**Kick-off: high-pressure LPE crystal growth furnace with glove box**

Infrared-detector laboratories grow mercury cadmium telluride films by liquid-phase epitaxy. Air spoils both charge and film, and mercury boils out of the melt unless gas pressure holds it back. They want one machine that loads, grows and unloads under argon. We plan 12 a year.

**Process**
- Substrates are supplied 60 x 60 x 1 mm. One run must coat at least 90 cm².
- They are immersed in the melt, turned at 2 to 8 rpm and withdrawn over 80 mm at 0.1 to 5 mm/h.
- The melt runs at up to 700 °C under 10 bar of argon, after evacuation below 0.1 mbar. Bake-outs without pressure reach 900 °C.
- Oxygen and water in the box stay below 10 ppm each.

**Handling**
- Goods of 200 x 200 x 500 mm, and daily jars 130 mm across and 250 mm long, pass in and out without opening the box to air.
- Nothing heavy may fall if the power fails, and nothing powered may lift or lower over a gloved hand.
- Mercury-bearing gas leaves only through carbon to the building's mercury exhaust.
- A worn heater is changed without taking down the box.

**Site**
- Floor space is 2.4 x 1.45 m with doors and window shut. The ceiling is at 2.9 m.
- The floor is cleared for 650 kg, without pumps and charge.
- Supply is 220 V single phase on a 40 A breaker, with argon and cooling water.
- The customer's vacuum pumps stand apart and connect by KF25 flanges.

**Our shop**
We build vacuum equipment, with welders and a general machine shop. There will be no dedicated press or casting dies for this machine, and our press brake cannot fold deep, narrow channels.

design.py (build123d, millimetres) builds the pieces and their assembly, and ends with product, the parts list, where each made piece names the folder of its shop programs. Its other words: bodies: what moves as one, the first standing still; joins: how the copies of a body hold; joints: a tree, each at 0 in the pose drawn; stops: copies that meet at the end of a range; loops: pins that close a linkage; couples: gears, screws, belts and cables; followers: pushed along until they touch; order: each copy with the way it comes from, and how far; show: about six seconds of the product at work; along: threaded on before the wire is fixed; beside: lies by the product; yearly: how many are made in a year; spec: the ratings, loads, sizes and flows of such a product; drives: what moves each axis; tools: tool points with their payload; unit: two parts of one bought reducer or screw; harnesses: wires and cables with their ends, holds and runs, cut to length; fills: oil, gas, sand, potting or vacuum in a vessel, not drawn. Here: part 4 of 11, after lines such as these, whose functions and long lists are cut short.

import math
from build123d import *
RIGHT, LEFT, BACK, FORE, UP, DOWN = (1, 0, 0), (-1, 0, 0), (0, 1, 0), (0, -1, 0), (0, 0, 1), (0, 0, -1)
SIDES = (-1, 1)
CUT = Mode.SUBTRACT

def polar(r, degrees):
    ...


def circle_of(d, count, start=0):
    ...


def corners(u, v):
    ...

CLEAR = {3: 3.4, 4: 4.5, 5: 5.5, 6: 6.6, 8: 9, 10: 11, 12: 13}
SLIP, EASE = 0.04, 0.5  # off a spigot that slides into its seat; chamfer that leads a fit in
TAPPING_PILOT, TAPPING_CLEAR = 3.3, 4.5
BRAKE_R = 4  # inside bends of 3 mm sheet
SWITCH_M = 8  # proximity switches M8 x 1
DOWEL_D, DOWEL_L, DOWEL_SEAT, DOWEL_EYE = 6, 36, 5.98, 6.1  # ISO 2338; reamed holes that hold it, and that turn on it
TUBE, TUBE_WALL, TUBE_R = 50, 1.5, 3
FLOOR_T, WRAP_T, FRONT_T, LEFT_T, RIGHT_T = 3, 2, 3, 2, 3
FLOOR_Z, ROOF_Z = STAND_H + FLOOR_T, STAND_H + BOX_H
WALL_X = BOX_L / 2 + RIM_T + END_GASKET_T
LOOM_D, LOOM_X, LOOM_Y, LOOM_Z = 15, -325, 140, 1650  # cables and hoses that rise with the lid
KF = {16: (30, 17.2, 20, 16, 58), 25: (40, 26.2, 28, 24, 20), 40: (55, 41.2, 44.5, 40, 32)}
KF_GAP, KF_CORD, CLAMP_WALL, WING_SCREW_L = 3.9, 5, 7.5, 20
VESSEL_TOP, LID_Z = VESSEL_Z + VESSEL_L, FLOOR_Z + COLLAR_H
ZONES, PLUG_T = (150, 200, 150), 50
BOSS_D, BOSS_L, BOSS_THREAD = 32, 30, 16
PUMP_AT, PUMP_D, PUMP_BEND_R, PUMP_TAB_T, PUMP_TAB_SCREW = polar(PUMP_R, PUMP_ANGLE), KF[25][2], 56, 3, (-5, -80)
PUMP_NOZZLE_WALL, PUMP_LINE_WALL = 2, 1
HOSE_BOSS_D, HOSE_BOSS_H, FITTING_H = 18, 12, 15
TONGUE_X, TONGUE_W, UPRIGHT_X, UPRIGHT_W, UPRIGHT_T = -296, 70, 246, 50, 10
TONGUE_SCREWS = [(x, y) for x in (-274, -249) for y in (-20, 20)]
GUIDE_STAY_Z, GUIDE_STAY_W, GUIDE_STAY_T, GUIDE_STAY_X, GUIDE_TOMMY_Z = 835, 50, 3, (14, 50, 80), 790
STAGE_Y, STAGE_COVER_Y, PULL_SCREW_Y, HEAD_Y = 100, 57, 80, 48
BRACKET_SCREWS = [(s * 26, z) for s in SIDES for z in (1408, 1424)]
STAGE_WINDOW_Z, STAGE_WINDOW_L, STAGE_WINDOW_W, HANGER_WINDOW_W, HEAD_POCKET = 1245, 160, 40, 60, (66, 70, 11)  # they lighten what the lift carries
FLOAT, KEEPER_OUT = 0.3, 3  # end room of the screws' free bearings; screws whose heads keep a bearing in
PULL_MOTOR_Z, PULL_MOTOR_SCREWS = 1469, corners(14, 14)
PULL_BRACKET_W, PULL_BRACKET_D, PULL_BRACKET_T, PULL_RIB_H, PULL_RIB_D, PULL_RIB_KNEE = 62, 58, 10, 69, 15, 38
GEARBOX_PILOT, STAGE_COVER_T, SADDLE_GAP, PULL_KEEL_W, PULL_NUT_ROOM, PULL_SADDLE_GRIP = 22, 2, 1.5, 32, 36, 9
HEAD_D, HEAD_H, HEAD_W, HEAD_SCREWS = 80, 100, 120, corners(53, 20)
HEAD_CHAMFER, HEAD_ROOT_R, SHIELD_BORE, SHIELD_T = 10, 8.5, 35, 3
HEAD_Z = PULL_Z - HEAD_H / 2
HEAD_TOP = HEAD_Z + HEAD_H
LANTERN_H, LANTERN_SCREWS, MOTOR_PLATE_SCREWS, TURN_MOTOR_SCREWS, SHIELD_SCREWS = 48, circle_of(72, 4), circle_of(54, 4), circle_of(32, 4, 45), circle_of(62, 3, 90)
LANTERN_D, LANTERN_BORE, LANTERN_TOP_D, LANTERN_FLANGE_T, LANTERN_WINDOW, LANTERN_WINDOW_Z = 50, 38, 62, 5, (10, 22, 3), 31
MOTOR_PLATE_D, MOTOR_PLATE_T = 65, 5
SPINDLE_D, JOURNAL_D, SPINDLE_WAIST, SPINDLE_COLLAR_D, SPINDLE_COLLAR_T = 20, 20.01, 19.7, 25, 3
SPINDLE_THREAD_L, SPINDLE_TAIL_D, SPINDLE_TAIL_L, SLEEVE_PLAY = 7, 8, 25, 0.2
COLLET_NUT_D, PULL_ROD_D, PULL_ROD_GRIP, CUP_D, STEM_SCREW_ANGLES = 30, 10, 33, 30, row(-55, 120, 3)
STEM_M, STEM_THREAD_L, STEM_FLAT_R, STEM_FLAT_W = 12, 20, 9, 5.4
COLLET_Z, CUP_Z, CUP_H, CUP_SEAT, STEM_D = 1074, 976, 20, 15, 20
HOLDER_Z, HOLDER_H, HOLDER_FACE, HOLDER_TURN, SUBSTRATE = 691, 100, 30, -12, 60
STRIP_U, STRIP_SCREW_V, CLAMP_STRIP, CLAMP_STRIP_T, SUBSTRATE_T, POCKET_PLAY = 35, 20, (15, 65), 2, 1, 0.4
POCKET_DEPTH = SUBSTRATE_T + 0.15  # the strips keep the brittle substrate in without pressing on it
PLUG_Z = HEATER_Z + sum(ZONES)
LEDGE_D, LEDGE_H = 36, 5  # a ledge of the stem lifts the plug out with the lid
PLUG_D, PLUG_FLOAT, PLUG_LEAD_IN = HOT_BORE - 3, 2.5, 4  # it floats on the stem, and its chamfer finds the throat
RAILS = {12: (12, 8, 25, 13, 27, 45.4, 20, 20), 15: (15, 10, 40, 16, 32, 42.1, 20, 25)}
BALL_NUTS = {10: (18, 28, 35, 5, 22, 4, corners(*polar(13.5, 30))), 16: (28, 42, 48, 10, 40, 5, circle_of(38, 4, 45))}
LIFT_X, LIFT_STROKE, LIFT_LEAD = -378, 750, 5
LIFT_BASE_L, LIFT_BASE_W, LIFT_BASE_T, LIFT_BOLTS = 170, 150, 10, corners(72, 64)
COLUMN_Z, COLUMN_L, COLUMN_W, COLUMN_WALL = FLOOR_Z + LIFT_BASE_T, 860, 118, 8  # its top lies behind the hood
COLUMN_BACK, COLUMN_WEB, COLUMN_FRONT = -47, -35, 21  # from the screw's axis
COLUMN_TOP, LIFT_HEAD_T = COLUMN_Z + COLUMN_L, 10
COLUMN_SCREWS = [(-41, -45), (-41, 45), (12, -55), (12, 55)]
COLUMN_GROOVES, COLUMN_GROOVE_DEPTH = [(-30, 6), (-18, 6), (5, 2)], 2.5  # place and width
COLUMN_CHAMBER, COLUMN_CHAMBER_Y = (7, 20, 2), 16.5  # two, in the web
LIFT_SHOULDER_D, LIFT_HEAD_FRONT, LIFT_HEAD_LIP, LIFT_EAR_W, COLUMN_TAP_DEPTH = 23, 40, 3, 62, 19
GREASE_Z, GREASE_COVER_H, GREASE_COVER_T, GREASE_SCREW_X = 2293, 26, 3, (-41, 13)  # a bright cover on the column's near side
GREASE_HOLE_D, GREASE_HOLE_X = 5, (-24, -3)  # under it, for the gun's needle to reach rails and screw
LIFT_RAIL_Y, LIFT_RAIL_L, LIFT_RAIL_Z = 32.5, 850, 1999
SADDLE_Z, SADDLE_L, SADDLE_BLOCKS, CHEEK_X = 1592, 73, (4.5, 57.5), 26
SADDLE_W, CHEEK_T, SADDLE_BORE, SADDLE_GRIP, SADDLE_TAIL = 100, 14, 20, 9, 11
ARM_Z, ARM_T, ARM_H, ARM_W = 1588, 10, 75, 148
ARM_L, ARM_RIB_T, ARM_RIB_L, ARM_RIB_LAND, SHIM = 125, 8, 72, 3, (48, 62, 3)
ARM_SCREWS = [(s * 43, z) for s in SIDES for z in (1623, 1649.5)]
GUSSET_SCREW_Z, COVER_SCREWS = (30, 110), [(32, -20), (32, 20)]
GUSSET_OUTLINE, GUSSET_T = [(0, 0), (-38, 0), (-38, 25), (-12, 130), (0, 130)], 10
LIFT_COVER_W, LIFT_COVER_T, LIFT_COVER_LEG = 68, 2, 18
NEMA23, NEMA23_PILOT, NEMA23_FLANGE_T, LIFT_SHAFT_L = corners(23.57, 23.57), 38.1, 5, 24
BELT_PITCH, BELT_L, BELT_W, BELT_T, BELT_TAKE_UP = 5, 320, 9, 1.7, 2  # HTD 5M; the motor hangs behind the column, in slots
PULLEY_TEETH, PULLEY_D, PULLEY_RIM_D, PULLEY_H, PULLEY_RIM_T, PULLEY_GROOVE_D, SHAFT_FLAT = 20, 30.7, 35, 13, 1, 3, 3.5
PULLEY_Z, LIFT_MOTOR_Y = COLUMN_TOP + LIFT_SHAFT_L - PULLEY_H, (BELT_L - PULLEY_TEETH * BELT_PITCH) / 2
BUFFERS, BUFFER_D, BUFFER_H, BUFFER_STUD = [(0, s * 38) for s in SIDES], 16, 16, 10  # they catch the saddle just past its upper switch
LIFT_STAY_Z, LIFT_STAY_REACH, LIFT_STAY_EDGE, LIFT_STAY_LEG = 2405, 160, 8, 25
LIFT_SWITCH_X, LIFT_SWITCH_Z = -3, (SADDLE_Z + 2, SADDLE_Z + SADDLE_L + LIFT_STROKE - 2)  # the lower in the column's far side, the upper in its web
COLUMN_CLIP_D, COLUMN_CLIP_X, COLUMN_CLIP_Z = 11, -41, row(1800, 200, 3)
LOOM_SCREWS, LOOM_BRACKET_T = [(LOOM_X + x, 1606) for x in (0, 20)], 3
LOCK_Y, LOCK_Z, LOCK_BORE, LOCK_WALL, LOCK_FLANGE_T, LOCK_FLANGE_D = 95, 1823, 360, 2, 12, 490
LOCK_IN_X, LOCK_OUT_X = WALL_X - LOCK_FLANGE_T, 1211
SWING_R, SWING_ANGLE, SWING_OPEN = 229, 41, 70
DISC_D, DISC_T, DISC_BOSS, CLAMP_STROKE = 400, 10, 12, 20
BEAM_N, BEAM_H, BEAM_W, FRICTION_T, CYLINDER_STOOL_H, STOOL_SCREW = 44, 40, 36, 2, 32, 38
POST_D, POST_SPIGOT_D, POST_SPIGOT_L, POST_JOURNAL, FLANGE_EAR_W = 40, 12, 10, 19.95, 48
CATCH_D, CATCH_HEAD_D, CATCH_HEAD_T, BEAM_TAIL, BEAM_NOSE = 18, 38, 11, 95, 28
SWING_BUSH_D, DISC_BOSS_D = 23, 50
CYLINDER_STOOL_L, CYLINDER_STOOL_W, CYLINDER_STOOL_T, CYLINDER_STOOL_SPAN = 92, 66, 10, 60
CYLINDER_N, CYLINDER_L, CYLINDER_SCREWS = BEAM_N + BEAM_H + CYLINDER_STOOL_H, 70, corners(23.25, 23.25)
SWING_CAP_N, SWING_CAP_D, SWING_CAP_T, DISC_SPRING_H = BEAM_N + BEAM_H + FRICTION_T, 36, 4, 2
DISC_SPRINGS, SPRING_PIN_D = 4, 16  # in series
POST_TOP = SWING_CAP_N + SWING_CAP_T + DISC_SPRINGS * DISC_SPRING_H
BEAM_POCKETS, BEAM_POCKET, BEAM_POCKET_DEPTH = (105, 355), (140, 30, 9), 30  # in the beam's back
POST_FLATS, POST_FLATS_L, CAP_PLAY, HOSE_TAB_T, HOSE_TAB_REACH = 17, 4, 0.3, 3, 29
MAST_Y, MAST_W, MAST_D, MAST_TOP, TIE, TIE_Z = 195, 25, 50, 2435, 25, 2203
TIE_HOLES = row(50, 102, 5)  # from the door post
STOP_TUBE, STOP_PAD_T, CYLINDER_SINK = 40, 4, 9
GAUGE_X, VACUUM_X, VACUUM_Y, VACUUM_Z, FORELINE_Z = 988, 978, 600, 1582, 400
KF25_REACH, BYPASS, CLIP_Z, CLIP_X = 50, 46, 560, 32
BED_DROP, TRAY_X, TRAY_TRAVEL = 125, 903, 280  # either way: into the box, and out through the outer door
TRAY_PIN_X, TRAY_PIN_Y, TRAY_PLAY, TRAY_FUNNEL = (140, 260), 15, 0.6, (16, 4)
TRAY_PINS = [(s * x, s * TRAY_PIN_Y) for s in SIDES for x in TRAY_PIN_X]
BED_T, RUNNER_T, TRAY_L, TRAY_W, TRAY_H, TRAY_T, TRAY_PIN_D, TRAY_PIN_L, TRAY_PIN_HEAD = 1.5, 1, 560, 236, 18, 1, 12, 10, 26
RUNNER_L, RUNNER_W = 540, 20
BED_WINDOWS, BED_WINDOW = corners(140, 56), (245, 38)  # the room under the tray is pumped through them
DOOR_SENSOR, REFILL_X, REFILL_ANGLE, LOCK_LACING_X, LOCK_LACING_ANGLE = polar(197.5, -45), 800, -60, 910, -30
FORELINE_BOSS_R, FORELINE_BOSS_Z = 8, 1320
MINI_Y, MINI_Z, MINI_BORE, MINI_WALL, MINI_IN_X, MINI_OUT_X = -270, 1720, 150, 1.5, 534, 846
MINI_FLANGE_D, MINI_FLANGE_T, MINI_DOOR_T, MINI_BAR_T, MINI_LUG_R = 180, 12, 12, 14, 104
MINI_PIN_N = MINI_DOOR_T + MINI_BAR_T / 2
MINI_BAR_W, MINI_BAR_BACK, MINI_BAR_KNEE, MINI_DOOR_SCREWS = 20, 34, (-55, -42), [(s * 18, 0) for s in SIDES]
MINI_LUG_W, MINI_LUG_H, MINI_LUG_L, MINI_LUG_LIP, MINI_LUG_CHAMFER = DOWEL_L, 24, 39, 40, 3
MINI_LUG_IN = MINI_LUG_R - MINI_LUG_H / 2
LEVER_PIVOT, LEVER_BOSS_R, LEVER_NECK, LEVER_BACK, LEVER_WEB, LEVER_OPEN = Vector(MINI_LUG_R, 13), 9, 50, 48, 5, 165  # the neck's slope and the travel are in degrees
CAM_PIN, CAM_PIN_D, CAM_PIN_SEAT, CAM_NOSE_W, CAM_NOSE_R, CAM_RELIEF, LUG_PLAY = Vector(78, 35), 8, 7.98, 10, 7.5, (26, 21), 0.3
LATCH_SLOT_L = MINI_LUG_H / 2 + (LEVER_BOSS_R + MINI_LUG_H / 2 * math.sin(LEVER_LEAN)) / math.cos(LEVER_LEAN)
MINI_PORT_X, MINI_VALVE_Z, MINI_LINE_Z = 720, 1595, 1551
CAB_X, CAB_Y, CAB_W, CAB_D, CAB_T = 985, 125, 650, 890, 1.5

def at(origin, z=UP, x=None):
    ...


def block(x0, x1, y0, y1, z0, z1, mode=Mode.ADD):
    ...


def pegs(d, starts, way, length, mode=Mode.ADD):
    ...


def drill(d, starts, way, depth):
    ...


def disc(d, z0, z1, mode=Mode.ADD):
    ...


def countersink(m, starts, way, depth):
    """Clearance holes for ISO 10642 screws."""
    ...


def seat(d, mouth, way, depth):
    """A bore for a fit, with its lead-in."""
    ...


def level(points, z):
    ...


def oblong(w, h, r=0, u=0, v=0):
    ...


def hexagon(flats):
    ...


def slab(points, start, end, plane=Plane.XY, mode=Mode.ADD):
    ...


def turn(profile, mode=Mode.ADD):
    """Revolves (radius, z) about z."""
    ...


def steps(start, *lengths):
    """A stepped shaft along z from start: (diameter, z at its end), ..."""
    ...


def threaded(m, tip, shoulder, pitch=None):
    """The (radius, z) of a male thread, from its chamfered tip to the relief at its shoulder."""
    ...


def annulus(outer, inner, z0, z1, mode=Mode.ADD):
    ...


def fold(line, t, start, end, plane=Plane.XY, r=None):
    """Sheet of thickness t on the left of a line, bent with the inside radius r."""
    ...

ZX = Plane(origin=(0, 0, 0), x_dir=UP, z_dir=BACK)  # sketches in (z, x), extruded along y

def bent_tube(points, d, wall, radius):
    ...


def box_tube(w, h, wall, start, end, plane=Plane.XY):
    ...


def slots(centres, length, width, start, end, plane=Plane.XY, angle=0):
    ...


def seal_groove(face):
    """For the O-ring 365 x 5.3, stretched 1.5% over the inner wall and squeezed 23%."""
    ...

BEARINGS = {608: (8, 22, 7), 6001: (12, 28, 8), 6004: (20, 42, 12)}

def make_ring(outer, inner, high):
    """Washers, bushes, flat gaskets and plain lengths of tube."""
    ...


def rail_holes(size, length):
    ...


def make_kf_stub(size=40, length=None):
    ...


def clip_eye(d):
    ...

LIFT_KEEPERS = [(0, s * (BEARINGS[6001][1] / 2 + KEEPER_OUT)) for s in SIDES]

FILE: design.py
def make_pull_motor_bracket():
    """About the screw's axis; z = 0 is the motor's seat."""
    back, side, front, t = STAGE_Y - PULL_SCREW_Y, PULL_BRACKET_W / 2, -PULL_BRACKET_D / 2, PULL_BRACKET_T
    rib = [(front, 0), (back, 0), (back, -PULL_RIB_H), (back - PULL_RIB_D, -PULL_RIB_H), (back - PULL_RIB_D, -PULL_RIB_KNEE, 7), (front + t / 2, -t, 7), (front, -t)]
    with BuildPart() as bracket:
        block(-side, side, front, -front, -t, 0)
        for x in (-side, side - t):
            slab(rib, x, x + t, Plane.YZ)  # the ribs' round roots
        seat(GEARBOX_PILOT, (0, 0, 0), DOWN, t)
        drill(CLEAR[4], PULL_MOTOR_SCREWS, DOWN, t)
        drill(5, [(x, back, z - PULL_MOTOR_Z) for x, z in BRACKET_SCREWS], FORE, PULL_RIB_D)
    return bracket.part


def make_pull_motor():
    with BuildPart() as motor:
        slab(oblong(57, 57, 3), 0, 125)
        disc(GEARBOX_PILOT - SLIP, -2, 0)
        disc(8.1, -2, 20, CUT)
        drill(4, PULL_MOTOR_SCREWS, UP, 12)
    return motor.part


def make_motor_shaft(out):
    with BuildPart() as shaft:
        disc(8, -out, 19.5)
    return shaft.part


# ---- Rotating head, rod and substrate holder


def make_head_housing():
    w, r, c = HEAD_W / 2, HEAD_D / 2, HEAD_CHAMFER
    with BuildPart() as housing:
        disc(HEAD_D, 0, HEAD_H)
        slab([(-r, 0), (r, 0), (r, r, HEAD_ROOT_R), (w - c, r), (w - c, HEAD_Y), (c - w, HEAD_Y), (c - w, r), (-r, r, HEAD_ROOT_R)], 0, HEAD_H)  # round roots
        slab([(0, c - w), (c, -w), (HEAD_H - c, -w), (HEAD_H, c - w), (HEAD_H, w - c), (HEAD_H - c, w), (c, w), (0, w - c)], r, HEAD_Y, ZX)
        for z, way in ((0, UP), (HEAD_H, DOWN)):  # one bore for both 6004, which shield and lantern keep in
            seat(BEARINGS[6004][1], (0, 0, z), way, HEAD_H)
        drill(CLEAR[5], [(x, r, HEAD_H / 2 + z) for x, z in HEAD_SCREWS], BACK, HEAD_Y - r)
        drill(3, level(LANTERN_SCREWS, HEAD_H), DOWN, 10)
        drill(3, SHIELD_SCREWS, UP, 10)
        slab(oblong(*HEAD_POCKET, v=HEAD_H / 2), -HEAD_Y, 0, Plane.XZ, CUT)
    return housing.part


def make_head_shield():
    with BuildPart() as shield:
        annulus(HEAD_D - 2, SHIELD_BORE, -SHIELD_T, 0)
        countersink(3, level(SHIELD_SCREWS, -SHIELD_T), UP, SHIELD_T)
    return shield.part


def make_lantern():
    with BuildPart() as lantern:
        steps(0, (HEAD_D + 2, LANTERN_FLANGE_T), (LANTERN_D, LANTERN_H - LANTERN_FLANGE_T), (LANTERN_TOP_D, LANTERN_H))
        disc(LANTERN_BORE, 0, LANTERN_H, CUT)
        slab(oblong(*LANTERN_WINDOW, v=LANTERN_WINDOW_Z), 0, LANTERN_D, Plane.XZ, CUT)  # for the coupling's key
        countersink(3, level(LANTERN_SCREWS, LANTERN_FLANGE_T), DOWN, LANTERN_FLANGE_T)
        drill(3, level(MOTOR_PLATE_SCREWS, LANTERN_H), DOWN, LANTERN_FLANGE_T)
    return lantern.part


def make_motor_plate():
    with BuildPart() as plate:
        annulus(MOTOR_PLATE_D, GEARBOX_PILOT, 0, MOTOR_PLATE_T)
        countersink(3, level(MOTOR_PLATE_SCREWS, MOTOR_PLATE_T), DOWN, MOTOR_PLATE_T)
        countersink(3, TURN_MOTOR_SCREWS, UP, MOTOR_PLATE_T)
    return plate.part


def make_turn_motor():
    with BuildPart() as motor:
        steps(-2, (GEARBOX_PILOT - SLIP, 0), (42, 95))
        disc(8.1, -2, 20, CUT)
        drill(3, TURN_MOTOR_SCREWS, UP, 8)
    return motor.part


SPINDLE_TOP, NOSE_Z, COLLET_SEAT, COLLET_DEPTH, COLLET_NUT_H, COLLET_FACE = HEAD_TOP - COLLET_Z, 9, 28.5, 29, 15, [(6.3, 0), (8.5, 3.8)]
FLUTE_D, FLUTES = 4, circle_of(32, 18)
NOSE_M, NOSE_L, SPINDLE_FLATS, SPINDLE_FLATS_Z = 19, 11, 17, (86, 96)  # the flats take a spanner while the nut is worked


def collet_cone(z):
    return 8 - (z - NOSE_Z) * math.tan(math.radians(8)), z


def make_spindle():
    """Its nose has the 8 degree seat for a collet ER16 (ISO 15488) and M19 x 1 for its nut; M20 x 1 above the upper bearing."""
    collar, wide = HEAD_Z - COLLET_Z, BEARINGS[6004][2]
    thread, tail = (SPINDLE_D, SPINDLE_TOP + SPINDLE_THREAD_L), (SPINDLE_TAIL_D, SPINDLE_TOP + SPINDLE_TAIL_L)
    with BuildPart() as spindle:
        steps(NOSE_Z, (NOSE_M, NOSE_Z + NOSE_L), (SPINDLE_D, collar - SPINDLE_COLLAR_T), (SPINDLE_COLLAR_D, collar), (JOURNAL_D, collar + wide), (SPINDLE_WAIST, SPINDLE_TOP - wide), (JOURNAL_D, SPINDLE_TOP - 1), thread, tail)
        chamfer([e for e in spindle.edges().filter_by(GeomType.CIRCLE) if (round(2 * e.radius), round(e.arc_center.Z)) in ((NOSE_M, NOSE_Z), thread, tail)], 0.8)
        turn([(0, NOSE_Z), collet_cone(NOSE_Z), collet_cone(COLLET_SEAT), (collet_cone(COLLET_SEAT)[0], NOSE_Z + COLLET_DEPTH), (0, NOSE_Z + COLLET_DEPTH)], CUT)
        for s in SIDES:
            block(s * SPINDLE_FLATS / 2, s * SPINDLE_D, -SPINDLE_D, SPINDLE_D, *SPINDLE_FLATS_Z, CUT)
    return spindle.part


def make_spindle_sleeve():
    """Between the bearings' inner rings."""
    return make_ring(SPINDLE_COLLAR_D, SPINDLE_D + SLEEVE_PLAY, HEAD_H - 2 * BEARINGS[6004][2])


def make_housing_sleeve():
    """Between the bearings' outer rings, and faced to one length with the spindle's sleeve."""
    return make_ring(BEARINGS[6004][1] - SLEEVE_PLAY, 37, HEAD_H - 2 * BEARINGS[6004][2])


def make_collet():
    with BuildPart() as collet:
        turn([(5, 0), *COLLET_FACE, (8.5, 4.2), (7, 4.2), (7, 6.3), collet_cone(6.3), collet_cone(27.5), (5, 27.5)])
        block(-0.3, 0.3, -9, 9, 0, 22, CUT)
        block(-9, 9, -0.3, 0.3, 7, 27.5, CUT)
    return collet.part


def make_collet_nut():
    """Its extractor ring stands in the collet's groove, and draws the collet from its seat as the nut is undone."""
    rim, bore = COLLET_NUT_D / 2, NOSE_M / 2
    with BuildPart() as nut:
        turn([*COLLET_FACE[::-1], (rim, 0), (rim, COLLET_NUT_H), (bore, COLLET_NUT_H), (bore, 5.8), (7.4, 5.8), (7.4, 4.6), (bore, 4.6), (bore, 3.8)])
        drill(FLUTE_D, FLUTES, UP, COLLET_NUT_H)  # for the gloved hand and the hook spanner
    return nut.part


def make_pull_rod():
    with BuildPart() as rod:
        steps(0, (CUP_D, CUP_H), (PULL_ROD_D, COLLET_Z + PULL_ROD_GRIP - CUP_Z))
        chamfer(rod.edges().sort_by(Axis.Z)[-1], 1)
        seat(STEM_D, (0, 0, 0), UP, CUP_SEAT)
        for angle in STEM_SCREW_ANGLES:
            drill(5, [(0, 0, CUP_SEAT / 2)], (*polar(1, angle), 0), CUP_D / 2)
    return rod.part


STEM_Z = HOLDER_Z + HOLDER_H


def make_stem():
    """The set screws stand on three sunk flats, so it still hangs and is still turned when the hot cup has grown away from it."""
    r, top = STEM_D / 2 - 0.05, CUP_Z + CUP_SEAT - STEM_Z
    flats = top - (CUP_SEAT + STEM_FLAT_W) / 2
    with BuildPart() as stem:
        turn([(0, -STEM_THREAD_L), *threaded(STEM_M, -STEM_THREAD_L, 0), (r, 0), (r, top - 1), (r - 1, top), (0, top)])
        disc(LEDGE_D, PLUG_Z - STEM_Z, PLUG_Z + LEDGE_H - STEM_Z)
        for angle in STEM_SCREW_ANGLES:
            slab(oblong(STEM_D, STEM_D, u=STEM_FLAT_R + STEM_D / 2), flats, flats + STEM_FLAT_W, Plane.XY.rotated((0, 0, angle)), CUT)
    return stem.part


def make_fibre_plug():
    with BuildPart() as plug:
        disc(PLUG_D, 0, PLUG_T)
        chamfer(plug.edges().sort_by(Axis.Z)[0], PLUG_LEAD_IN)
        disc(STEM_D + 2 * PLUG_FLOAT, 0, PLUG_T, CUT)
        disc(LEDGE_D + 2 * PLUG_FLOAT + 1, 0, LEDGE_H, CUT)
    return plug.part


HOLDER_FACES = [Rot(0, 0, a) * at((0, -HOLDER_FACE, HOLDER_H / 2), FORE) for a in (0, 120, 240)]


def make_holder():
    with BuildPart() as holder:
        slab(circle_of(4 * HOLDER_FACE, 3, 90), 0, HOLDER_H)
        chamfer(holder.edges().filter_by(Axis.Z), 1)
        disc(STEM_M, HOLDER_H - STEM_THREAD_L - 6, HOLDER_H, CUT)
        for face in HOLDER_FACES:
            slab(oblong(SUBSTRATE + POCKET_PLAY, SUBSTRATE + POCKET_PLAY), -POCKET_DEPTH, 0, Plane(face), CUT)
            with Locations(*[face * Pos(u, v) for u, v in corners(SUBSTRATE / 2 - 0.6, SUBSTRATE / 2 - 0.6)]):
                Cylinder(1.5, 2 * POCKET_DEPTH, mode=CUT)  # corner reliefs
            with Locations(*[face * Pos(u, v) for u, v in corners(STRIP_U, STRIP_SCREW_V)]):
                Cylinder(1.5, 14, mode=CUT)
    return holder.part


def make_substrate():
    with BuildPart() as substrate:
        slab(oblong(SUBSTRATE, SUBSTRATE), -SUBSTRATE_T, 0)
    return substrate.part


def make_clamp_strip():
    with BuildPart() as strip:
        slab(oblong(*CLAMP_STRIP), 0, CLAMP_STRIP_T)
        drill(CLEAR[3], [(0, s * STRIP_SCREW_V) for s in SIDES], UP, CLAMP_STRIP_T)
    return strip.part


# ---- Lid lift, about its screw's axis

LIFT_RAIL_SCREWS = [(s * LIFT_RAIL_Y, LIFT_RAIL_Z + z) for s in SIDES for z in rail_holes(15, LIFT_RAIL_L)]
LIFT_SADDLE_SCREWS = [(s * LIFT_RAIL_Y + y, z0 + z) for s in SIDES for z0 in SADDLE_BLOCKS for y, z in corners(12.5, 10)]
LIFT_SEAT = COLUMN_WEB + RAILS[15][3]
GUSSET_FOOT = COLUMN_BACK - 26


def make_lift_base():
    """The screw stands on the bearing in it."""
    with BuildPart() as base:
        slab(oblong(LIFT_BASE_L, LIFT_BASE_W, 1), 0, LIFT_BASE_T)
        seat(BEARINGS[6001][1], (0, 0, LIFT_BASE_T), DOWN, BEARINGS[6001][2])
        disc(LIFT_SHOULDER_D, 0, LIFT_BASE_T, CUT)
        drill(7, LIFT_BOLTS, UP, LIFT_BASE_T)
        drill(4, COVER_SCREWS, UP, LIFT_BASE_T)
        countersink(5, COLUMN_SCREWS + [(GUSSET_FOOT, 0)], UP, LIFT_BASE_T)
    return base.part


def make_lift_column():
    half = COLUMN_W / 2
    with BuildPart() as column:
        block(COLUMN_BACK, COLUMN_FRONT, -half, half, 0, COLUMN_L)
        block(COLUMN_WEB, COLUMN_FRONT, COLUMN_WALL - half, half - COLUMN_WALL, 0, COLUMN_L, CUT)
        for s in SIDES:
            slab(oblong(*COLUMN_CHAMBER, (COLUMN_BACK + COLUMN_WEB) / 2, s * COLUMN_CHAMBER_Y), 0, COLUMN_L, mode=CUT)
            for x, wide in COLUMN_GROOVES:  # cable grooves
                block(x - wide / 2, x + wide / 2, s * half, s * (half - COLUMN_GROOVE_DEPTH), 0, COLUMN_L, CUT)
        drill(5, COLUMN_SCREWS, UP, COLUMN_TAP_DEPTH)
        drill(5, level(COLUMN_SCREWS, COLUMN_L), DOWN, COLUMN_TAP_DEPTH)
        drill(3, [(COLUMN_WEB, y, z - COLUMN_Z) for y, z in LIFT_RAIL_SCREWS], LEFT, 9)
        drill(CLEAR[5], [(COLUMN_WEB, 0, z) for z in GUSSET_SCREW_Z], LEFT, COLUMN_WEB - COLUMN_BACK)
        drill(SWITCH_M, [(LIFT_SWITCH_X, half, LIFT_SWITCH_Z[0] - COLUMN_Z)], FORE, COLUMN_WALL)
        drill(SWITCH_M, [(COLUMN_BACK, 0, LIFT_SWITCH_Z[1] - COLUMN_Z)], RIGHT, COLUMN_WEB - COLUMN_BACK)
        drill(6, [(COLUMN_CLIP_X, half, LIFT_STAY_Z - COLUMN_Z)], FORE, COLUMN_TAP_DEPTH)
        drill(GREASE_HOLE_D, [(x, -half, GREASE_Z - COLUMN_Z) for x in GREASE_HOLE_X], BACK, COLUMN_WALL)
        drill(4, [(x, -half, GREASE_Z - COLUMN_Z) for x in GREASE_SCREW_X], BACK, 11)
        drill(4, [(COLUMN_CLIP_X, half, z - COLUMN_Z) for z in COLUMN_CLIP_Z], FORE, 11)
    return column.part


def make_lift_gusset():
    with BuildPart() as gusset:
        slab(GUSSET_OUTLINE, -GUSSET_T / 2, GUSSET_T / 2, Plane.XZ)
        drill(5, [(0, 0, z) for z in GUSSET_SCREW_Z], LEFT, 12)
        drill(5, [(GUSSET_FOOT - COLUMN_BACK, 0)], UP, COLUMN_TAP_DEPTH)
    return gusset.part


def make_lift_head():
    """It keeps the screw's upper bearing down, and its ear carries the motor."""
    half, ear, tip = COLUMN_W / 2, LIFT_EAR_W / 2, LIFT_MOTOR_Y + LIFT_EAR_W / 2 + BELT_TAKE_UP
    with BuildPart() as head:
        slab([(COLUMN_BACK, -half - LIFT_HEAD_LIP), (LIFT_HEAD_FRONT, -half - LIFT_HEAD_LIP), (LIFT_HEAD_FRONT, half), (ear, half, 7), (ear, tip, 4), (-ear, tip, 4), (-ear, half, 7), (COLUMN_BACK, half)], 0, LIFT_HEAD_T)
        seat(BEARINGS[6001][1], (0, 0, 0), UP, BEARINGS[6001][2] + FLOAT)
        disc(LIFT_SHOULDER_D, 0, LIFT_HEAD_T, CUT)
        countersink(5, level(COLUMN_SCREWS, LIFT_HEAD_T), DOWN, LIFT_HEAD_T)
        drill(4, COVER_SCREWS + BUFFERS + LIFT_KEEPERS, UP, LIFT_HEAD_T)
        slots([(0, LIFT_MOTOR_Y)], NEMA23_PILOT + EASE + 2 * BELT_TAKE_UP, NEMA23_PILOT + EASE, 0, LIFT_HEAD_T, angle=90)
        slots([(x, LIFT_MOTOR_Y + y) for x, y in NEMA23], CLEAR[5] + 2 * BELT_TAKE_UP, CLEAR[5], 0, LIFT_HEAD_T, angle=90)
    return head.part


def make_lift_stay():
    """Welded under the roof."""
    roof, edge, t = ROOF_Z - WRAP_T - LIFT_STAY_Z, LIFT_STAY_EDGE, GUIDE_STAY_T
    with BuildPart() as stay:
        fold([(LIFT_STAY_LEG, roof), (0, roof), (0, -edge)], t, -LIFT_STAY_REACH, edge, Plane.YZ, BRAKE_R)
        slab([(-edge, -edge), (-LIFT_STAY_REACH, roof - LIFT_STAY_LEG), (-LIFT_STAY_REACH, -edge)], -t, 0, Plane.XZ, CUT)
        block(0, edge, 0, LIFT_STAY_LEG, 2 * edge, roof, CUT)  # clear of the head's ear
        drill(CLEAR[6], [(0, 0, 0)], BACK, t)
    return stay.part


def make_grease_cover():
    with BuildPart() as cover:
        slab(oblong(COLUMN_FRONT - COLUMN_BACK, GREASE_COVER_H, 2, (COLUMN_FRONT + COLUMN_BACK) / 2), 0, GREASE_COVER_T)
        drill(CLEAR[4], [(x, 0) for x in GREASE_SCREW_X], UP, GREASE_COVER_T)
    return cover.part


def make_buffer():
    with BuildPart() as buffer:
        steps(-BUFFER_STUD, (4, 0), (BUFFER_D, BUFFER_H))
        fillet(buffer.edges().sort_by(Axis.Z)[-1], 2)
    return buffer.part


def make_pulley():
    """Its set screw, at +x, bears on the flat of its shaft."""
    with BuildPart() as pulley:
        steps(0, (PULLEY_RIM_D, PULLEY_RIM_T), (PULLEY_D, PULLEY_H - PULLEY_RIM_T), (PULLEY_RIM_D, PULLEY_H))
        drill(PULLEY_GROOVE_D, level(circle_of(PULLEY_D - 1.3, PULLEY_TEETH), PULLEY_RIM_T), UP, PULLEY_H - 2 * PULLEY_RIM_T)
        disc(8, 0, PULLEY_H, CUT)
        drill(5, [(0, 0, PULLEY_H / 2)], RIGHT, PULLEY_D / 2)
    return pulley.part


def make_belt():
    """It pulls with 30 N under the lid's weight, and with 125 N at the brake's full torque. Its teeth are left off"""
    with BuildPart() as belt:
        with BuildSketch():
            SlotCenterToCenter(LIFT_MOTOR_Y, PULLEY_D + 2 * BELT_T, rotation=90)
            SlotCenterToCenter(LIFT_MOTOR_Y, PULLEY_D, rotation=90, mode=CUT)
        extrude(amount=BELT_W / 2, both=True)
    return belt.part


def make_lift_motor_shaft():
    with BuildPart() as shaft:
        add(make_motor_shaft(LIFT_SHAFT_L))
        block(SHAFT_FLAT, 4, -4, 4, -LIFT_SHAFT_L, PULLEY_H - LIFT_SHAFT_L, CUT)
    return shaft.part


def make_lift_motor():
    with BuildPart() as motor:
        slab(oblong(56.4, 56.4, 4), 0, 56)
        drill(11, level(NEMA23, NEMA23_FLANGE_T), UP, 56 - NEMA23_FLANGE_T)
        for x, y in NEMA23:
            block(x * 0.9, x * 1.3, y * 0.9, y * 1.3, NEMA23_FLANGE_T, 56, CUT)
        disc(52, 56, 94)  # spring brake
        disc(NEMA23_PILOT - SLIP, -1.6, 0)
        disc(8.1, -2, 20, CUT)
        drill(5, NEMA23, UP, NEMA23_FLANGE_T)
    return motor.part


def make_lift_screw():
    """z = 0 is the top of the base. It buckles at over three times the motor's stalling thrust."""
    wide, top, tip = BEARINGS[6001][2], COLUMN_L, COLUMN_L + LIFT_SHAFT_L
    with BuildPart() as screw:
        steps(-wide, (12, 0), (15, 4), (16, top), (12, top + wide), (8, tip))
        block(SHAFT_FLAT, 4, -4, 4, tip - PULLEY_H, tip, CUT)
    return screw.part


def make_lift_saddle():
    with BuildPart() as saddle:
        block(LIFT_SEAT, -LIFT_SEAT, -SADDLE_W / 2, SADDLE_W / 2, 0, SADDLE_L)
        block(LIFT_SEAT, LIFT_SEAT + SADDLE_GRIP, -SADDLE_W / 2, SADDLE_W / 2, -SADDLE_TAIL, 0)  # for the lower carriages
        for s in SIDES:
            block(0, CHEEK_X, s * (SADDLE_W / 2 - CHEEK_T), s * SADDLE_W / 2, 0, SADDLE_L)  # cheeks, either side of the cover
        seat(BALL_NUTS[16][0], (0, 0, SADDLE_L), DOWN, BALL_NUTS[16][1])
        disc(SADDLE_BORE, 0, SADDLE_L, CUT)
        drill(5, level(BALL_NUTS[16][6], SADDLE_L), DOWN, 14)
        drill(CLEAR[3], [(LIFT_SEAT, y, z) for y, z in LIFT_SADDLE_SCREWS], RIGHT, 50)
        drill(6.5, [(LIFT_SEAT + SADDLE_GRIP, y, z) for y, z in LIFT_SADDLE_SCREWS], RIGHT, 48)
        drill(6, [(CHEEK_X, y, z - SADDLE_Z) for y, z in ARM_SCREWS], LEFT, 19)
    return saddle.part


def make_lift_cover():
    with BuildPart() as cover:
        fold([(COLUMN_FRONT + LIFT_COVER_LEG, COLUMN_L), (COLUMN_FRONT, COLUMN_L), (COLUMN_FRONT, 0), (COLUMN_FRONT + LIFT_COVER_LEG, 0)], LIFT_COVER_T, -LIFT_COVER_W / 2, LIFT_COVER_W / 2, Plane.XZ)
        drill(CLEAR[4], COVER_SCREWS, UP, COLUMN_L)
    return cover.part


def make_lift_arm():
    """Angle 125 x 75 x 10, with a rib welded in at either end."""
    with BuildPart() as arm:
        slab([(0, 0), (ARM_L, 0), (ARM_L, ARM_T), (ARM_T, ARM_T), (ARM_T, ARM_H), (0, ARM_H)], -ARM_W / 2, ARM_W / 2, Plane.XZ)
        drill(10, [(x - LIFT_X - CHEEK_X, y) for x, y in TONGUE_SCREWS], UP, ARM_T)
        drill(CLEAR[6], [(0, y, z - ARM_Z) for y, z in ARM_SCREWS], RIGHT, ARM_T)
    return arm.part


def make_arm_rib():
    """Both are tapped for the loom's bracket, so that either serves at the rear."""
    with BuildPart() as rib:
        slab([(ARM_T, ARM_T), (ARM_RIB_L, ARM_T), (ARM_RIB_L, ARM_T + ARM_RIB_LAND), (ARM_T + ARM_RIB_LAND, ARM_H), (ARM_T, ARM_H)], -ARM_RIB_T / 2, ARM_RIB_T / 2, Plane.XZ)
        drill(5, [(x - LIFT_X - CHEEK_X, ARM_RIB_T / 2, z - ARM_Z) for x, z in LOOM_SCREWS], FORE, ARM_RIB_T)
    return rib.part


def make_loom_bracket():
    """Behind the arm."""
    with BuildPart() as bracket:
        fold([(LOOM_Y + 12, LOOM_Z), (ARM_W / 2, LOOM_Z), (ARM_W / 2, ARM_Z + 8)], LOOM_BRACKET_T, LOOM_SCREWS[0][0] - 10, LOOM_SCREWS[1][0] + 10, Plane.YZ, BRAKE_R)
        drill(CLEAR[5], [(x, ARM_W / 2, z) for x, z in LOOM_SCREWS], BACK, LOOM_BRACKET_T)
        drill(6, [(LOOM_X - clip_eye(LOOM_D)[0], LOOM_Y, LOOM_Z)], DOWN, LOOM_BRACKET_T)
    return bracket.part


def make_arm_shim():
    """Ground at assembly so that the lid seats flat."""
    with BuildPart() as shim:
        slab(oblong(*SHIM, (TONGUE_SCREWS[0][0] + TONGUE_SCREWS[-1][0]) / 2 - TONGUE_X), 0, LID_Z - ARM_Z - ARM_T)
        drill(CLEAR[10], [(x - TONGUE_X, y) for x, y in TONGUE_SCREWS], UP, ARM_T)
    return shim.part


# ---- Large antechamber; its axis is z, with x to the back and y up

LOCK_L = LOCK_OUT_X - LOCK_FLANGE_T - WALL_X
LOCK_OD = LOCK_BORE + 2 * LOCK_WALL
SWING_HOLES = [polar(s * SWING_R, SWING_ANGLE) for s in SIDES]
MAST_Z = LOCK_Z + 208


def make_lock_tube():
    with BuildPart() as tube:
        annulus(LOCK_OD, LOCK_BORE, 0, LOCK_L)
        drill(BOSS_D, [(0, 0, GAUGE_X - WALL_X)], BACK, LOCK_OD)
        drill(KF[25][2], [(0, 0, VACUUM_X - WALL_X)], FORE, LOCK_OD)
        drill(HOSE_BOSS_D, [(0, 0, REFILL_X - WALL_X)], (*polar(1, REFILL_ANGLE), 0), LOCK_OD)
    return tube.part


def make_lock_outer_flange():
    with BuildPart() as flange:
        annulus(LOCK_FLANGE_D, LOCK_BORE, -LOCK_FLANGE_T, 0)
        seal_groove(0)
        drill(POST_SPIGOT_D, SWING_HOLES, DOWN, LOCK_FLANGE_T)
        drill(SWITCH_M, [DOOR_SENSOR], DOWN, LOCK_FLANGE_T)
        block(MAST_Y - LOCK_Y - MAST_D / 2, LOCK_FLANGE_D, MAST_Z - LOCK_Z, LOCK_FLANGE_D, -LOCK_FLANGE_T, 0, CUT)  # seat of the door post
    return flange.part


def make_lock_inner_flange():
    with BuildPart() as flange:
        disc(DISC_D + 10, -LOCK_FLANGE_T, 0)
        with BuildSketch():
            SlotCenterToCenter(2 * SWING_R, FLANGE_EAR_W, rotation=-SWING_ANGLE)  # ears for pivot and catch
        extrude(amount=-LOCK_FLANGE_T)
        disc(LOCK_BORE, -LOCK_FLANGE_T, 0, CUT)
        seal_groove(0)
        drill(POST_SPIGOT_D, [(-x, y) for x, y in SWING_HOLES], DOWN, LOCK_FLANGE_T)
        drill(SWITCH_M, [(-DOOR_SENSOR[0], DOOR_SENSOR[1])], DOWN, LOCK_FLANGE_T)
    return flange.part


def make_swing_post():
    """The screw draws the hose tab hard on to its end, so its length sets the springs."""
    top = SWING_CAP_N + SWING_CAP_T - 1
    with BuildPart() as post:
        steps(-POST_SPIGOT_L, (POST_SPIGOT_D, 0), (POST_D, BEAM_N - FRICTION_T), (POST_JOURNAL, top), (SPRING_PIN_D, POST_TOP))
        disc(8, POST_TOP - 22, POST_TOP, CUT)
        for s in SIDES:
            block(-POST_D / 2, POST_D / 2, s * POST_FLATS / 2, s * POST_D / 2, top - POST_FLATS_L, top, CUT)
    return post.part


def make_catch_pin():
    with BuildPart() as pin:
        steps(-POST_SPIGOT_L, (POST_SPIGOT_D, 0), (POST_D, BEAM_N - 1), (CATCH_D, BEAM_N + BEAM_H + 1), (CATCH_HEAD_D, BEAM_N + BEAM_H + 1 + CATCH_HEAD_T))
        chamfer(pin.edges().sort_by(Axis.Z)[-1], 2)
    return pin.part


def make_friction_washer():
    return make_ring(SWING_CAP_D, 20.2, FRICTION_T)


def make_swing_cap():
    """The post's flats keep it still, so both washers brake the door: 19 to 29 N m at a friction of 0.2 to 0.3, against 13.2 with the beam level."""
    with BuildPart() as cap:
        disc(SWING_CAP_D, 0, SWING_CAP_T)
        with BuildSketch():
            Circle((POST_JOURNAL + CAP_PLAY) / 2)
            Rectangle(SWING_CAP_D, POST_FLATS + CAP_PLAY, mode=Mode.INTERSECT)
        extrude(amount=SWING_CAP_T, mode=CUT)
    return cap.part


def make_hose_tab():
    """The outer cap of a swing post, with an ear for the clip of the door's hoses"""
    with BuildPart() as tab:
        annulus(SWING_CAP_D, CLEAR[8], 0, HOSE_TAB_T)
        slab(oblong(16, HOSE_TAB_REACH, 6, v=HOSE_TAB_REACH / 2 + 8), 0, HOSE_TAB_T)
        drill(4, [(0, HOSE_TAB_REACH)], UP, HOSE_TAB_T)
    return tab.part


def make_swing_beam():
    """From its pivot along x; turned over, it serves the other door."""
    half = BEAM_H / 2
    with BuildPart() as beam:
        slab([(-BEAM_TAIL, -BEAM_W / 2, 12), (2 * SWING_R + BEAM_NOSE, -BEAM_W / 2, 4), (2 * SWING_R + BEAM_NOSE, BEAM_W / 2, 4), (-BEAM_TAIL, BEAM_W / 2, 12)], -half, half)
        drill(SWING_BUSH_D, [(x, 0, -half) for x in (0, SWING_R)], UP, BEAM_H)
        drill(CLEAR[6], [(SWING_R + s * STOOL_SCREW, 0, -half) for s in SIDES], UP, BEAM_H)
        slots([(2 * SWING_R, BEAM_W - CATCH_D / 2)], 2 * BEAM_W, CATCH_D + 2, -half, half, angle=90)  # hook
        for x in BEAM_POCKETS:
            slab(oblong(*BEAM_POCKET, x), BEAM_W / 2 - BEAM_POCKET_DEPTH, BEAM_W / 2, Plane.XZ, CUT)
    return beam.part


def make_lock_door():
    with BuildPart() as door:
        turn([(0, 0), (DISC_D / 2 - 1, 0), (DISC_D / 2, 1), (DISC_D / 2, DISC_T - 1), (DISC_D / 2 - 1, DISC_T), (DISC_BOSS_D / 2, DISC_T), (DISC_BOSS_D / 2, DISC_T + DISC_BOSS), (0, DISC_T + DISC_BOSS)])
        disc(10, 5, DISC_T + DISC_BOSS, CUT)
    return door.part


PUSH_ROD_N = CLAMP_STROKE + DISC_T + DISC_BOSS
PUSH_ROD_D, PUSH_ROD_L, PUSH_STUD = POST_JOURNAL, CYLINDER_N - 8 - PUSH_ROD_N, 12


def make_push_rod():
    with BuildPart() as rod:
        turn([(0, -PUSH_STUD), *threaded(10, -PUSH_STUD, 0), (PUSH_ROD_D / 2, 0), (PUSH_ROD_D / 2, PUSH_ROD_L), *threaded(10, PUSH_ROD_L + PUSH_STUD, PUSH_ROD_L)[::-1], (0, PUSH_ROD_L + PUSH_STUD)])
    return rod.part


def make_cylinder_stool():
    with BuildPart() as stool:
        slab(oblong(CYLINDER_STOOL_L, CYLINDER_STOOL_W, 3), 0, CYLINDER_STOOL_H)
        slab(oblong(CYLINDER_STOOL_SPAN, CYLINDER_STOOL_W), 0, CYLINDER_STOOL_H - CYLINDER_STOOL_T, mode=CUT)
        disc(22, 0, CYLINDER_STOOL_H, CUT)
        drill(6, level(CYLINDER_SCREWS, CYLINDER_STOOL_H), DOWN, CYLINDER_STOOL_T)
        drill(6, [(s * STOOL_SCREW, 0) for s in SIDES], UP, CYLINDER_STOOL_H)
        drill(CLEAR[6], [(s * STOOL_SCREW, 0) for s in SIDES], UP, 18)
    return stool.part


AIR_PORTS = (8.2, CYLINDER_L - 8.2)

def make_cylinder():
    """Compact cylinder 50 x 25 to ISO 21287; its rod comes out at -z."""
    with BuildPart() as cylinder:
        slab(oblong(65.5, 65.5, 6.5), 0, CYLINDER_L)
        for x, y in [(s * 32, k * 9) for s in SIDES for k in SIDES] + [(k * 9, s * 32) for s in SIDES for k in SIDES]:
            block(x - 2.6, x + 2.6, y - 2.6, y + 2.6, 0, CYLINDER_L, CUT)  # sensor grooves
        drill(6.8, CYLINDER_SCREWS, UP, CYLINDER_L)
        drill(11, level(CYLINDER_SCREWS, CYLINDER_L), DOWN, CYLINDER_SINK)
        disc(16.1, 0, 54, CUT)
        drill(9.73, [(-32.75, 0, z) for z in AIR_PORTS], RIGHT, 7.5)
    return cylinder.part


def make_cylinder_rod():
    with BuildPart() as rod:
        disc(16, -8, 54)
        disc(10, -8, 8, CUT)
    return rod.part


def make_flow_control():
    with BuildPart() as control:
        steps(-6, (9.73, 0), (15, 20), (9, 26), (13, 34))
        pegs(11, [(0, 0, 12)], BACK, 22)
        drill(6, [(0, 22, 12)], FORE, 12)
    return control.part


def make_door_post():
    with BuildPart() as post:
        box_tube(MAST_W, MAST_D, 1.5, 0, MAST_TOP - MAST_Z)
    return post.part


def make_tie_bar():
    length = LOCK_OUT_X - MAST_W - WALL_X - RIGHT_T
    with BuildPart() as tie:
        box_tube(TIE, TIE, TUBE_WALL, 0, length, Plane.YZ)
        drill(6, [(length - x, 0, 0) for x in TIE_HOLES], UP, TIE)
    return tie.part


def make_swing_stop():
    with BuildPart() as stop:
        box_tube(STOP_TUBE, STOP_TUBE, 2, 0, 44, Plane.YZ)
    return stop.part


def make_stop_pad():
    with BuildPart() as pad:
        disc(20, -STOP_PAD_T, 0)
    return pad.part


def make_vacuum_gauge():
    with BuildPart() as gauge:
        steps(-12, (BOSS_THREAD, 0), (24, 48), (20, 62))
        slab(hexagon(27), 0, 8)
    return gauge.part


def make_tray_bed():
    """Each pair of pins has a slot that is open at one end. The leading pair runs out of it, while the trailing pair holds the tray down, and stops it at the closed end."""
    half, long, wide, (funnel, flare) = math.sqrt((LOCK_BORE / 2) ** 2 - BED_DROP ** 2), LOCK_L - 12, TRAY_PIN_D + TRAY_PLAY, TRAY_FUNNEL
    closed, mouth = TRAY_PIN_X[0] - TRAY_TRAVEL - TRAY_PIN_D / 2, [(-funnel, -wide / 2), (0, -wide / 2 - flare), (0, wide / 2 + flare), (-funnel, wide / 2)]
    with BuildPart() as bed:
        slab(oblong(long, 2 * half), 0, BED_T)
        for s in SIDES:
            slots([(s * (closed + long / 2), s * TRAY_PIN_Y)], long, wide, 0, BED_T)
            slab([(s * (long / 2 + x), s * (TRAY_PIN_Y + y)) for x, y in mouth], 0, BED_T, mode=CUT)
        slots(BED_WINDOWS, *BED_WINDOW, 0, BED_T)
    return bed.part


def make_tray():
    with BuildPart() as tray:
        fold([(-TRAY_W / 2, TRAY_H), (-TRAY_W / 2, 0), (TRAY_W / 2, 0), (TRAY_W / 2, TRAY_H)], TRAY_T, -TRAY_L / 2, TRAY_L / 2, Plane.YZ)
        drill(CLEAR[5], TRAY_PINS, UP, TRAY_T)
    return tray.part


def make_tray_runner():
    with BuildPart() as runner:
        slab(oblong(RUNNER_L, RUNNER_W), 0, RUNNER_T)
    return runner.part


def make_tray_pin():
    with BuildPart() as pin:
        steps(-TRAY_PIN_L, (TRAY_PIN_HEAD, -BED_T - RUNNER_T - 0.2), (TRAY_PIN_D, 0))
        disc(5, -TRAY_PIN_L, 0, CUT)
    return pin.part


VACUUM_PIPE = [(0, 0, LOCK_Z - LOCK_BORE / 2 + 1 - VACUUM_Z), (0, 0, 0), (0, VACUUM_Y - LOCK_Y - KF25_REACH - KF_GAP - KF[25][4], 0)], KF[25][2], 2, 42


def make_vacuum_pipe():
    with BuildPart() as pipe:
        bent_tube(*VACUUM_PIPE)
    return pipe.part


FORELINE_TOP = VACUUM_Z - KF25_REACH - KF_GAP


def make_foreline():
    with BuildPart() as line:
        annulus(PUMP_D, PUMP_D - 2 * PUMP_LINE_WALL, 0, FORELINE_TOP - FORELINE_Z - 2 * KF[25][4])
        drill(HOSE_BOSS_D, [(0, 0, FORELINE_BOSS_Z - FORELINE_Z - KF[25][4])], LEFT, PUMP_D)
    return line.part


def make_pipe_clip():
    wall = CAB_Y + CAB_D / 2 + CAB_T - VACUUM_Y
    with BuildPart() as clip:
        annulus(KF[25][2] + 1.6, KF[25][2], -8, 8)
        fold([(KF[25][2] / 2 + 0.1, 0), (KF[25][2] / 2 + 0.1, wall), (CLIP_X + 8, wall)], 0.8, -8, 8)
        drill(TAPPING_CLEAR, [(CLIP_X, wall, 0)], BACK, 1)
    return clip.part


def pilot_port(reach, body):
    return body / 2 + 12, 0, 3 * reach


def make_angle_valve(size, reach, body, bypass=0):
    """One port looks down from z = 0, the other along x; the air cylinder is on top."""
    with BuildPart() as valve:
        steps(reach - body / 2 + 2, (body, reach + body / 2 + 8), (body - 12, reach + body / 2 + 16), (body, 3.2 * reach))
        add(at((0, 0, 0), DOWN) * make_kf_stub(size, reach - 10))
        add(at((reach, 0, reach), RIGHT) * make_kf_stub(size, reach - 10))
        pegs(11, [(0, 0, pilot_port(reach, body)[2])], RIGHT, pilot_port(reach, body)[0])
        drill(6, [pilot_port(reach, body)], LEFT, 12)
        if bypass:
            pegs(13, [(0, 0, reach)], BACK, bypass)
            block(-7, 7, bypass - 7, bypass + 7, reach - 20, reach + 7)
            drill(8, [(0, bypass, reach - 20)], UP, 10)
            drill(5.5, [(0, bypass, reach - 20)], UP, 23)
            drill(5, [(0, 0, reach)], BACK, bypass)
        disc(KF[size][3], 0, reach + body / 2, CUT)
        drill(KF[size][3] - 1, [(0, 0, reach)], RIGHT, reach)
    return valve.part


# ---- Small antechamber; z = 0 is a flange's face, x is up

MINI_OD = MINI_BORE + 2 * MINI_WALL
MINI_BOSS_R = MINI_BORE / 2 - 2


def make_mini_tube():
    with BuildPart() as tube:
        annulus(MINI_OD, MINI_BORE, MINI_FLANGE_T, MINI_OUT_X - MINI_IN_X - MINI_FLANGE_T)
        drill(BOSS_D, [(-MINI_OD, 0, MINI_PORT_X - MINI_IN_X)], RIGHT, MINI_OD)
        drill(20, [(0, 0, MINI_PORT_X - MINI_IN_X)], RIGHT, MINI_OD)
    return tube.part


MINI_GROOVE = 158.4, 4.7, 2.7  # inside, width and depth, for the O-ring 155 x 3.5, stretched 2%


def make_mini_flange():
    inner, wide, deep = MINI_GROOVE
    with BuildPart() as flange:
        annulus(MINI_FLANGE_D, MINI_BORE, -MINI_FLANGE_T, 0)
        annulus(inner + 2 * wide, inner, -deep, 0, CUT)
    return flange.part


def mini_lug(nose, pin_n):
    """A clevis that is welded behind the flange and reaches over it."""
    top, foot, c = MINI_LUG_IN + MINI_LUG_H, MINI_OD / 2 + LUG_PLAY, MINI_LUG_CHAMFER
    slab([*nose, (top, c - MINI_LUG_L), (top - c, -MINI_LUG_L), (foot, -MINI_LUG_L), (foot, -MINI_FLANGE_T), (MINI_LUG_IN, -MINI_FLANGE_T)], -MINI_LUG_W / 2, MINI_LUG_W / 2, Plane.XZ)
    drill(DOWEL_SEAT, [(MINI_LUG_R, -MINI_LUG_W / 2, pin_n)], BACK, MINI_LUG_W)


def make_hinge_lug():
    half, top, floor = MINI_LUG_H / 2, MINI_LUG_IN + MINI_LUG_H, MINI_LUG_R + MINI_BAR_T / 2
    with BuildPart() as lug:
        mini_lug([(MINI_LUG_IN, MINI_PIN_N + half, half), (floor, MINI_PIN_N + half, 6.5), (floor, MINI_LUG_LIP), (top, MINI_LUG_LIP, 2)], MINI_PIN_N)
        slab(oblong(MINI_BAR_W + LUG_PLAY, 2 * (MINI_LUG_LIP - MINI_PIN_N + half), 5, v=MINI_LUG_LIP), MINI_LUG_IN, floor, Plane.YZ, CUT)  # the open bar lies on this floor
    return lug.part


def make_latch_lug():
    """The open lever leans past upright, with its neck on the root of the slot."""
    half, top, slot = MINI_LUG_H / 2, MINI_LUG_IN + MINI_LUG_H, (MINI_BAR_W + LUG_PLAY) / 2
    tip = LEVER_PIVOT.Y + half
    with BuildPart() as lug:
        mini_lug([(MINI_LUG_IN, tip, half - 1), (top, tip, half - 1)], LEVER_PIVOT.Y)
        block(MINI_LUG_IN, top, -slot, slot, tip - LATCH_SLOT_L, tip, CUT)
    return lug.part


def make_mini_door():
    with BuildPart() as door:
        disc(MINI_FLANGE_D, 0, MINI_DOOR_T)
        chamfer(door.edges().filter_by(GeomType.CIRCLE), 1)
        drill(5, level(MINI_DOOR_SCREWS, MINI_DOOR_T), DOWN, 8.5)
    return door.part


def make_mini_bar():
    """It carries the door; its narrow nose takes the cam's pin, between the lever's cheeks."""
    r, (relief_r, relief_n) = MINI_BAR_T / 2 - 0.1, CAM_RELIEF
    heel, neck, toe, nose = -MINI_LUG_R - r, MINI_DOOR_T + MINI_BAR_T, CAM_PIN.X + CAM_NOSE_R, CAM_PIN.Y + CAM_NOSE_R
    with BuildPart() as bar:
        slab([(heel, MINI_DOOR_T, r), (toe, MINI_DOOR_T), (toe, nose, CAM_NOSE_R), (CAM_PIN.X - 5, nose, 6), (CAM_PIN.X - 16, MINI_BAR_BACK, 8),
              (MINI_BAR_KNEE[1], MINI_BAR_BACK, 8), (MINI_BAR_KNEE[0], neck, 8), (heel, neck, r)], -MINI_BAR_W / 2, MINI_BAR_W / 2, Plane.XZ)
        for start in (-MINI_BAR_W / 2, CAM_NOSE_W / 2):
            slab([(relief_r, relief_n, 8), (toe, relief_n), (toe, nose), (relief_r, nose)], start, start + (MINI_BAR_W - CAM_NOSE_W) / 2, Plane.XZ, CUT)
        drill(DOWEL_EYE, [(-MINI_LUG_R, -MINI_BAR_W / 2, MINI_PIN_N)], BACK, MINI_BAR_W)
        drill(CAM_PIN_SEAT, [(CAM_PIN.X, -MINI_BAR_W / 2, CAM_PIN.Y)], BACK, MINI_BAR_W)
        drill(CLEAR[5], MINI_DOOR_SCREWS, UP, MINI_BAR_BACK)
        drill(10, level(MINI_DOOR_SCREWS, neck), UP, MINI_BAR_BACK - neck)
    return bar.part
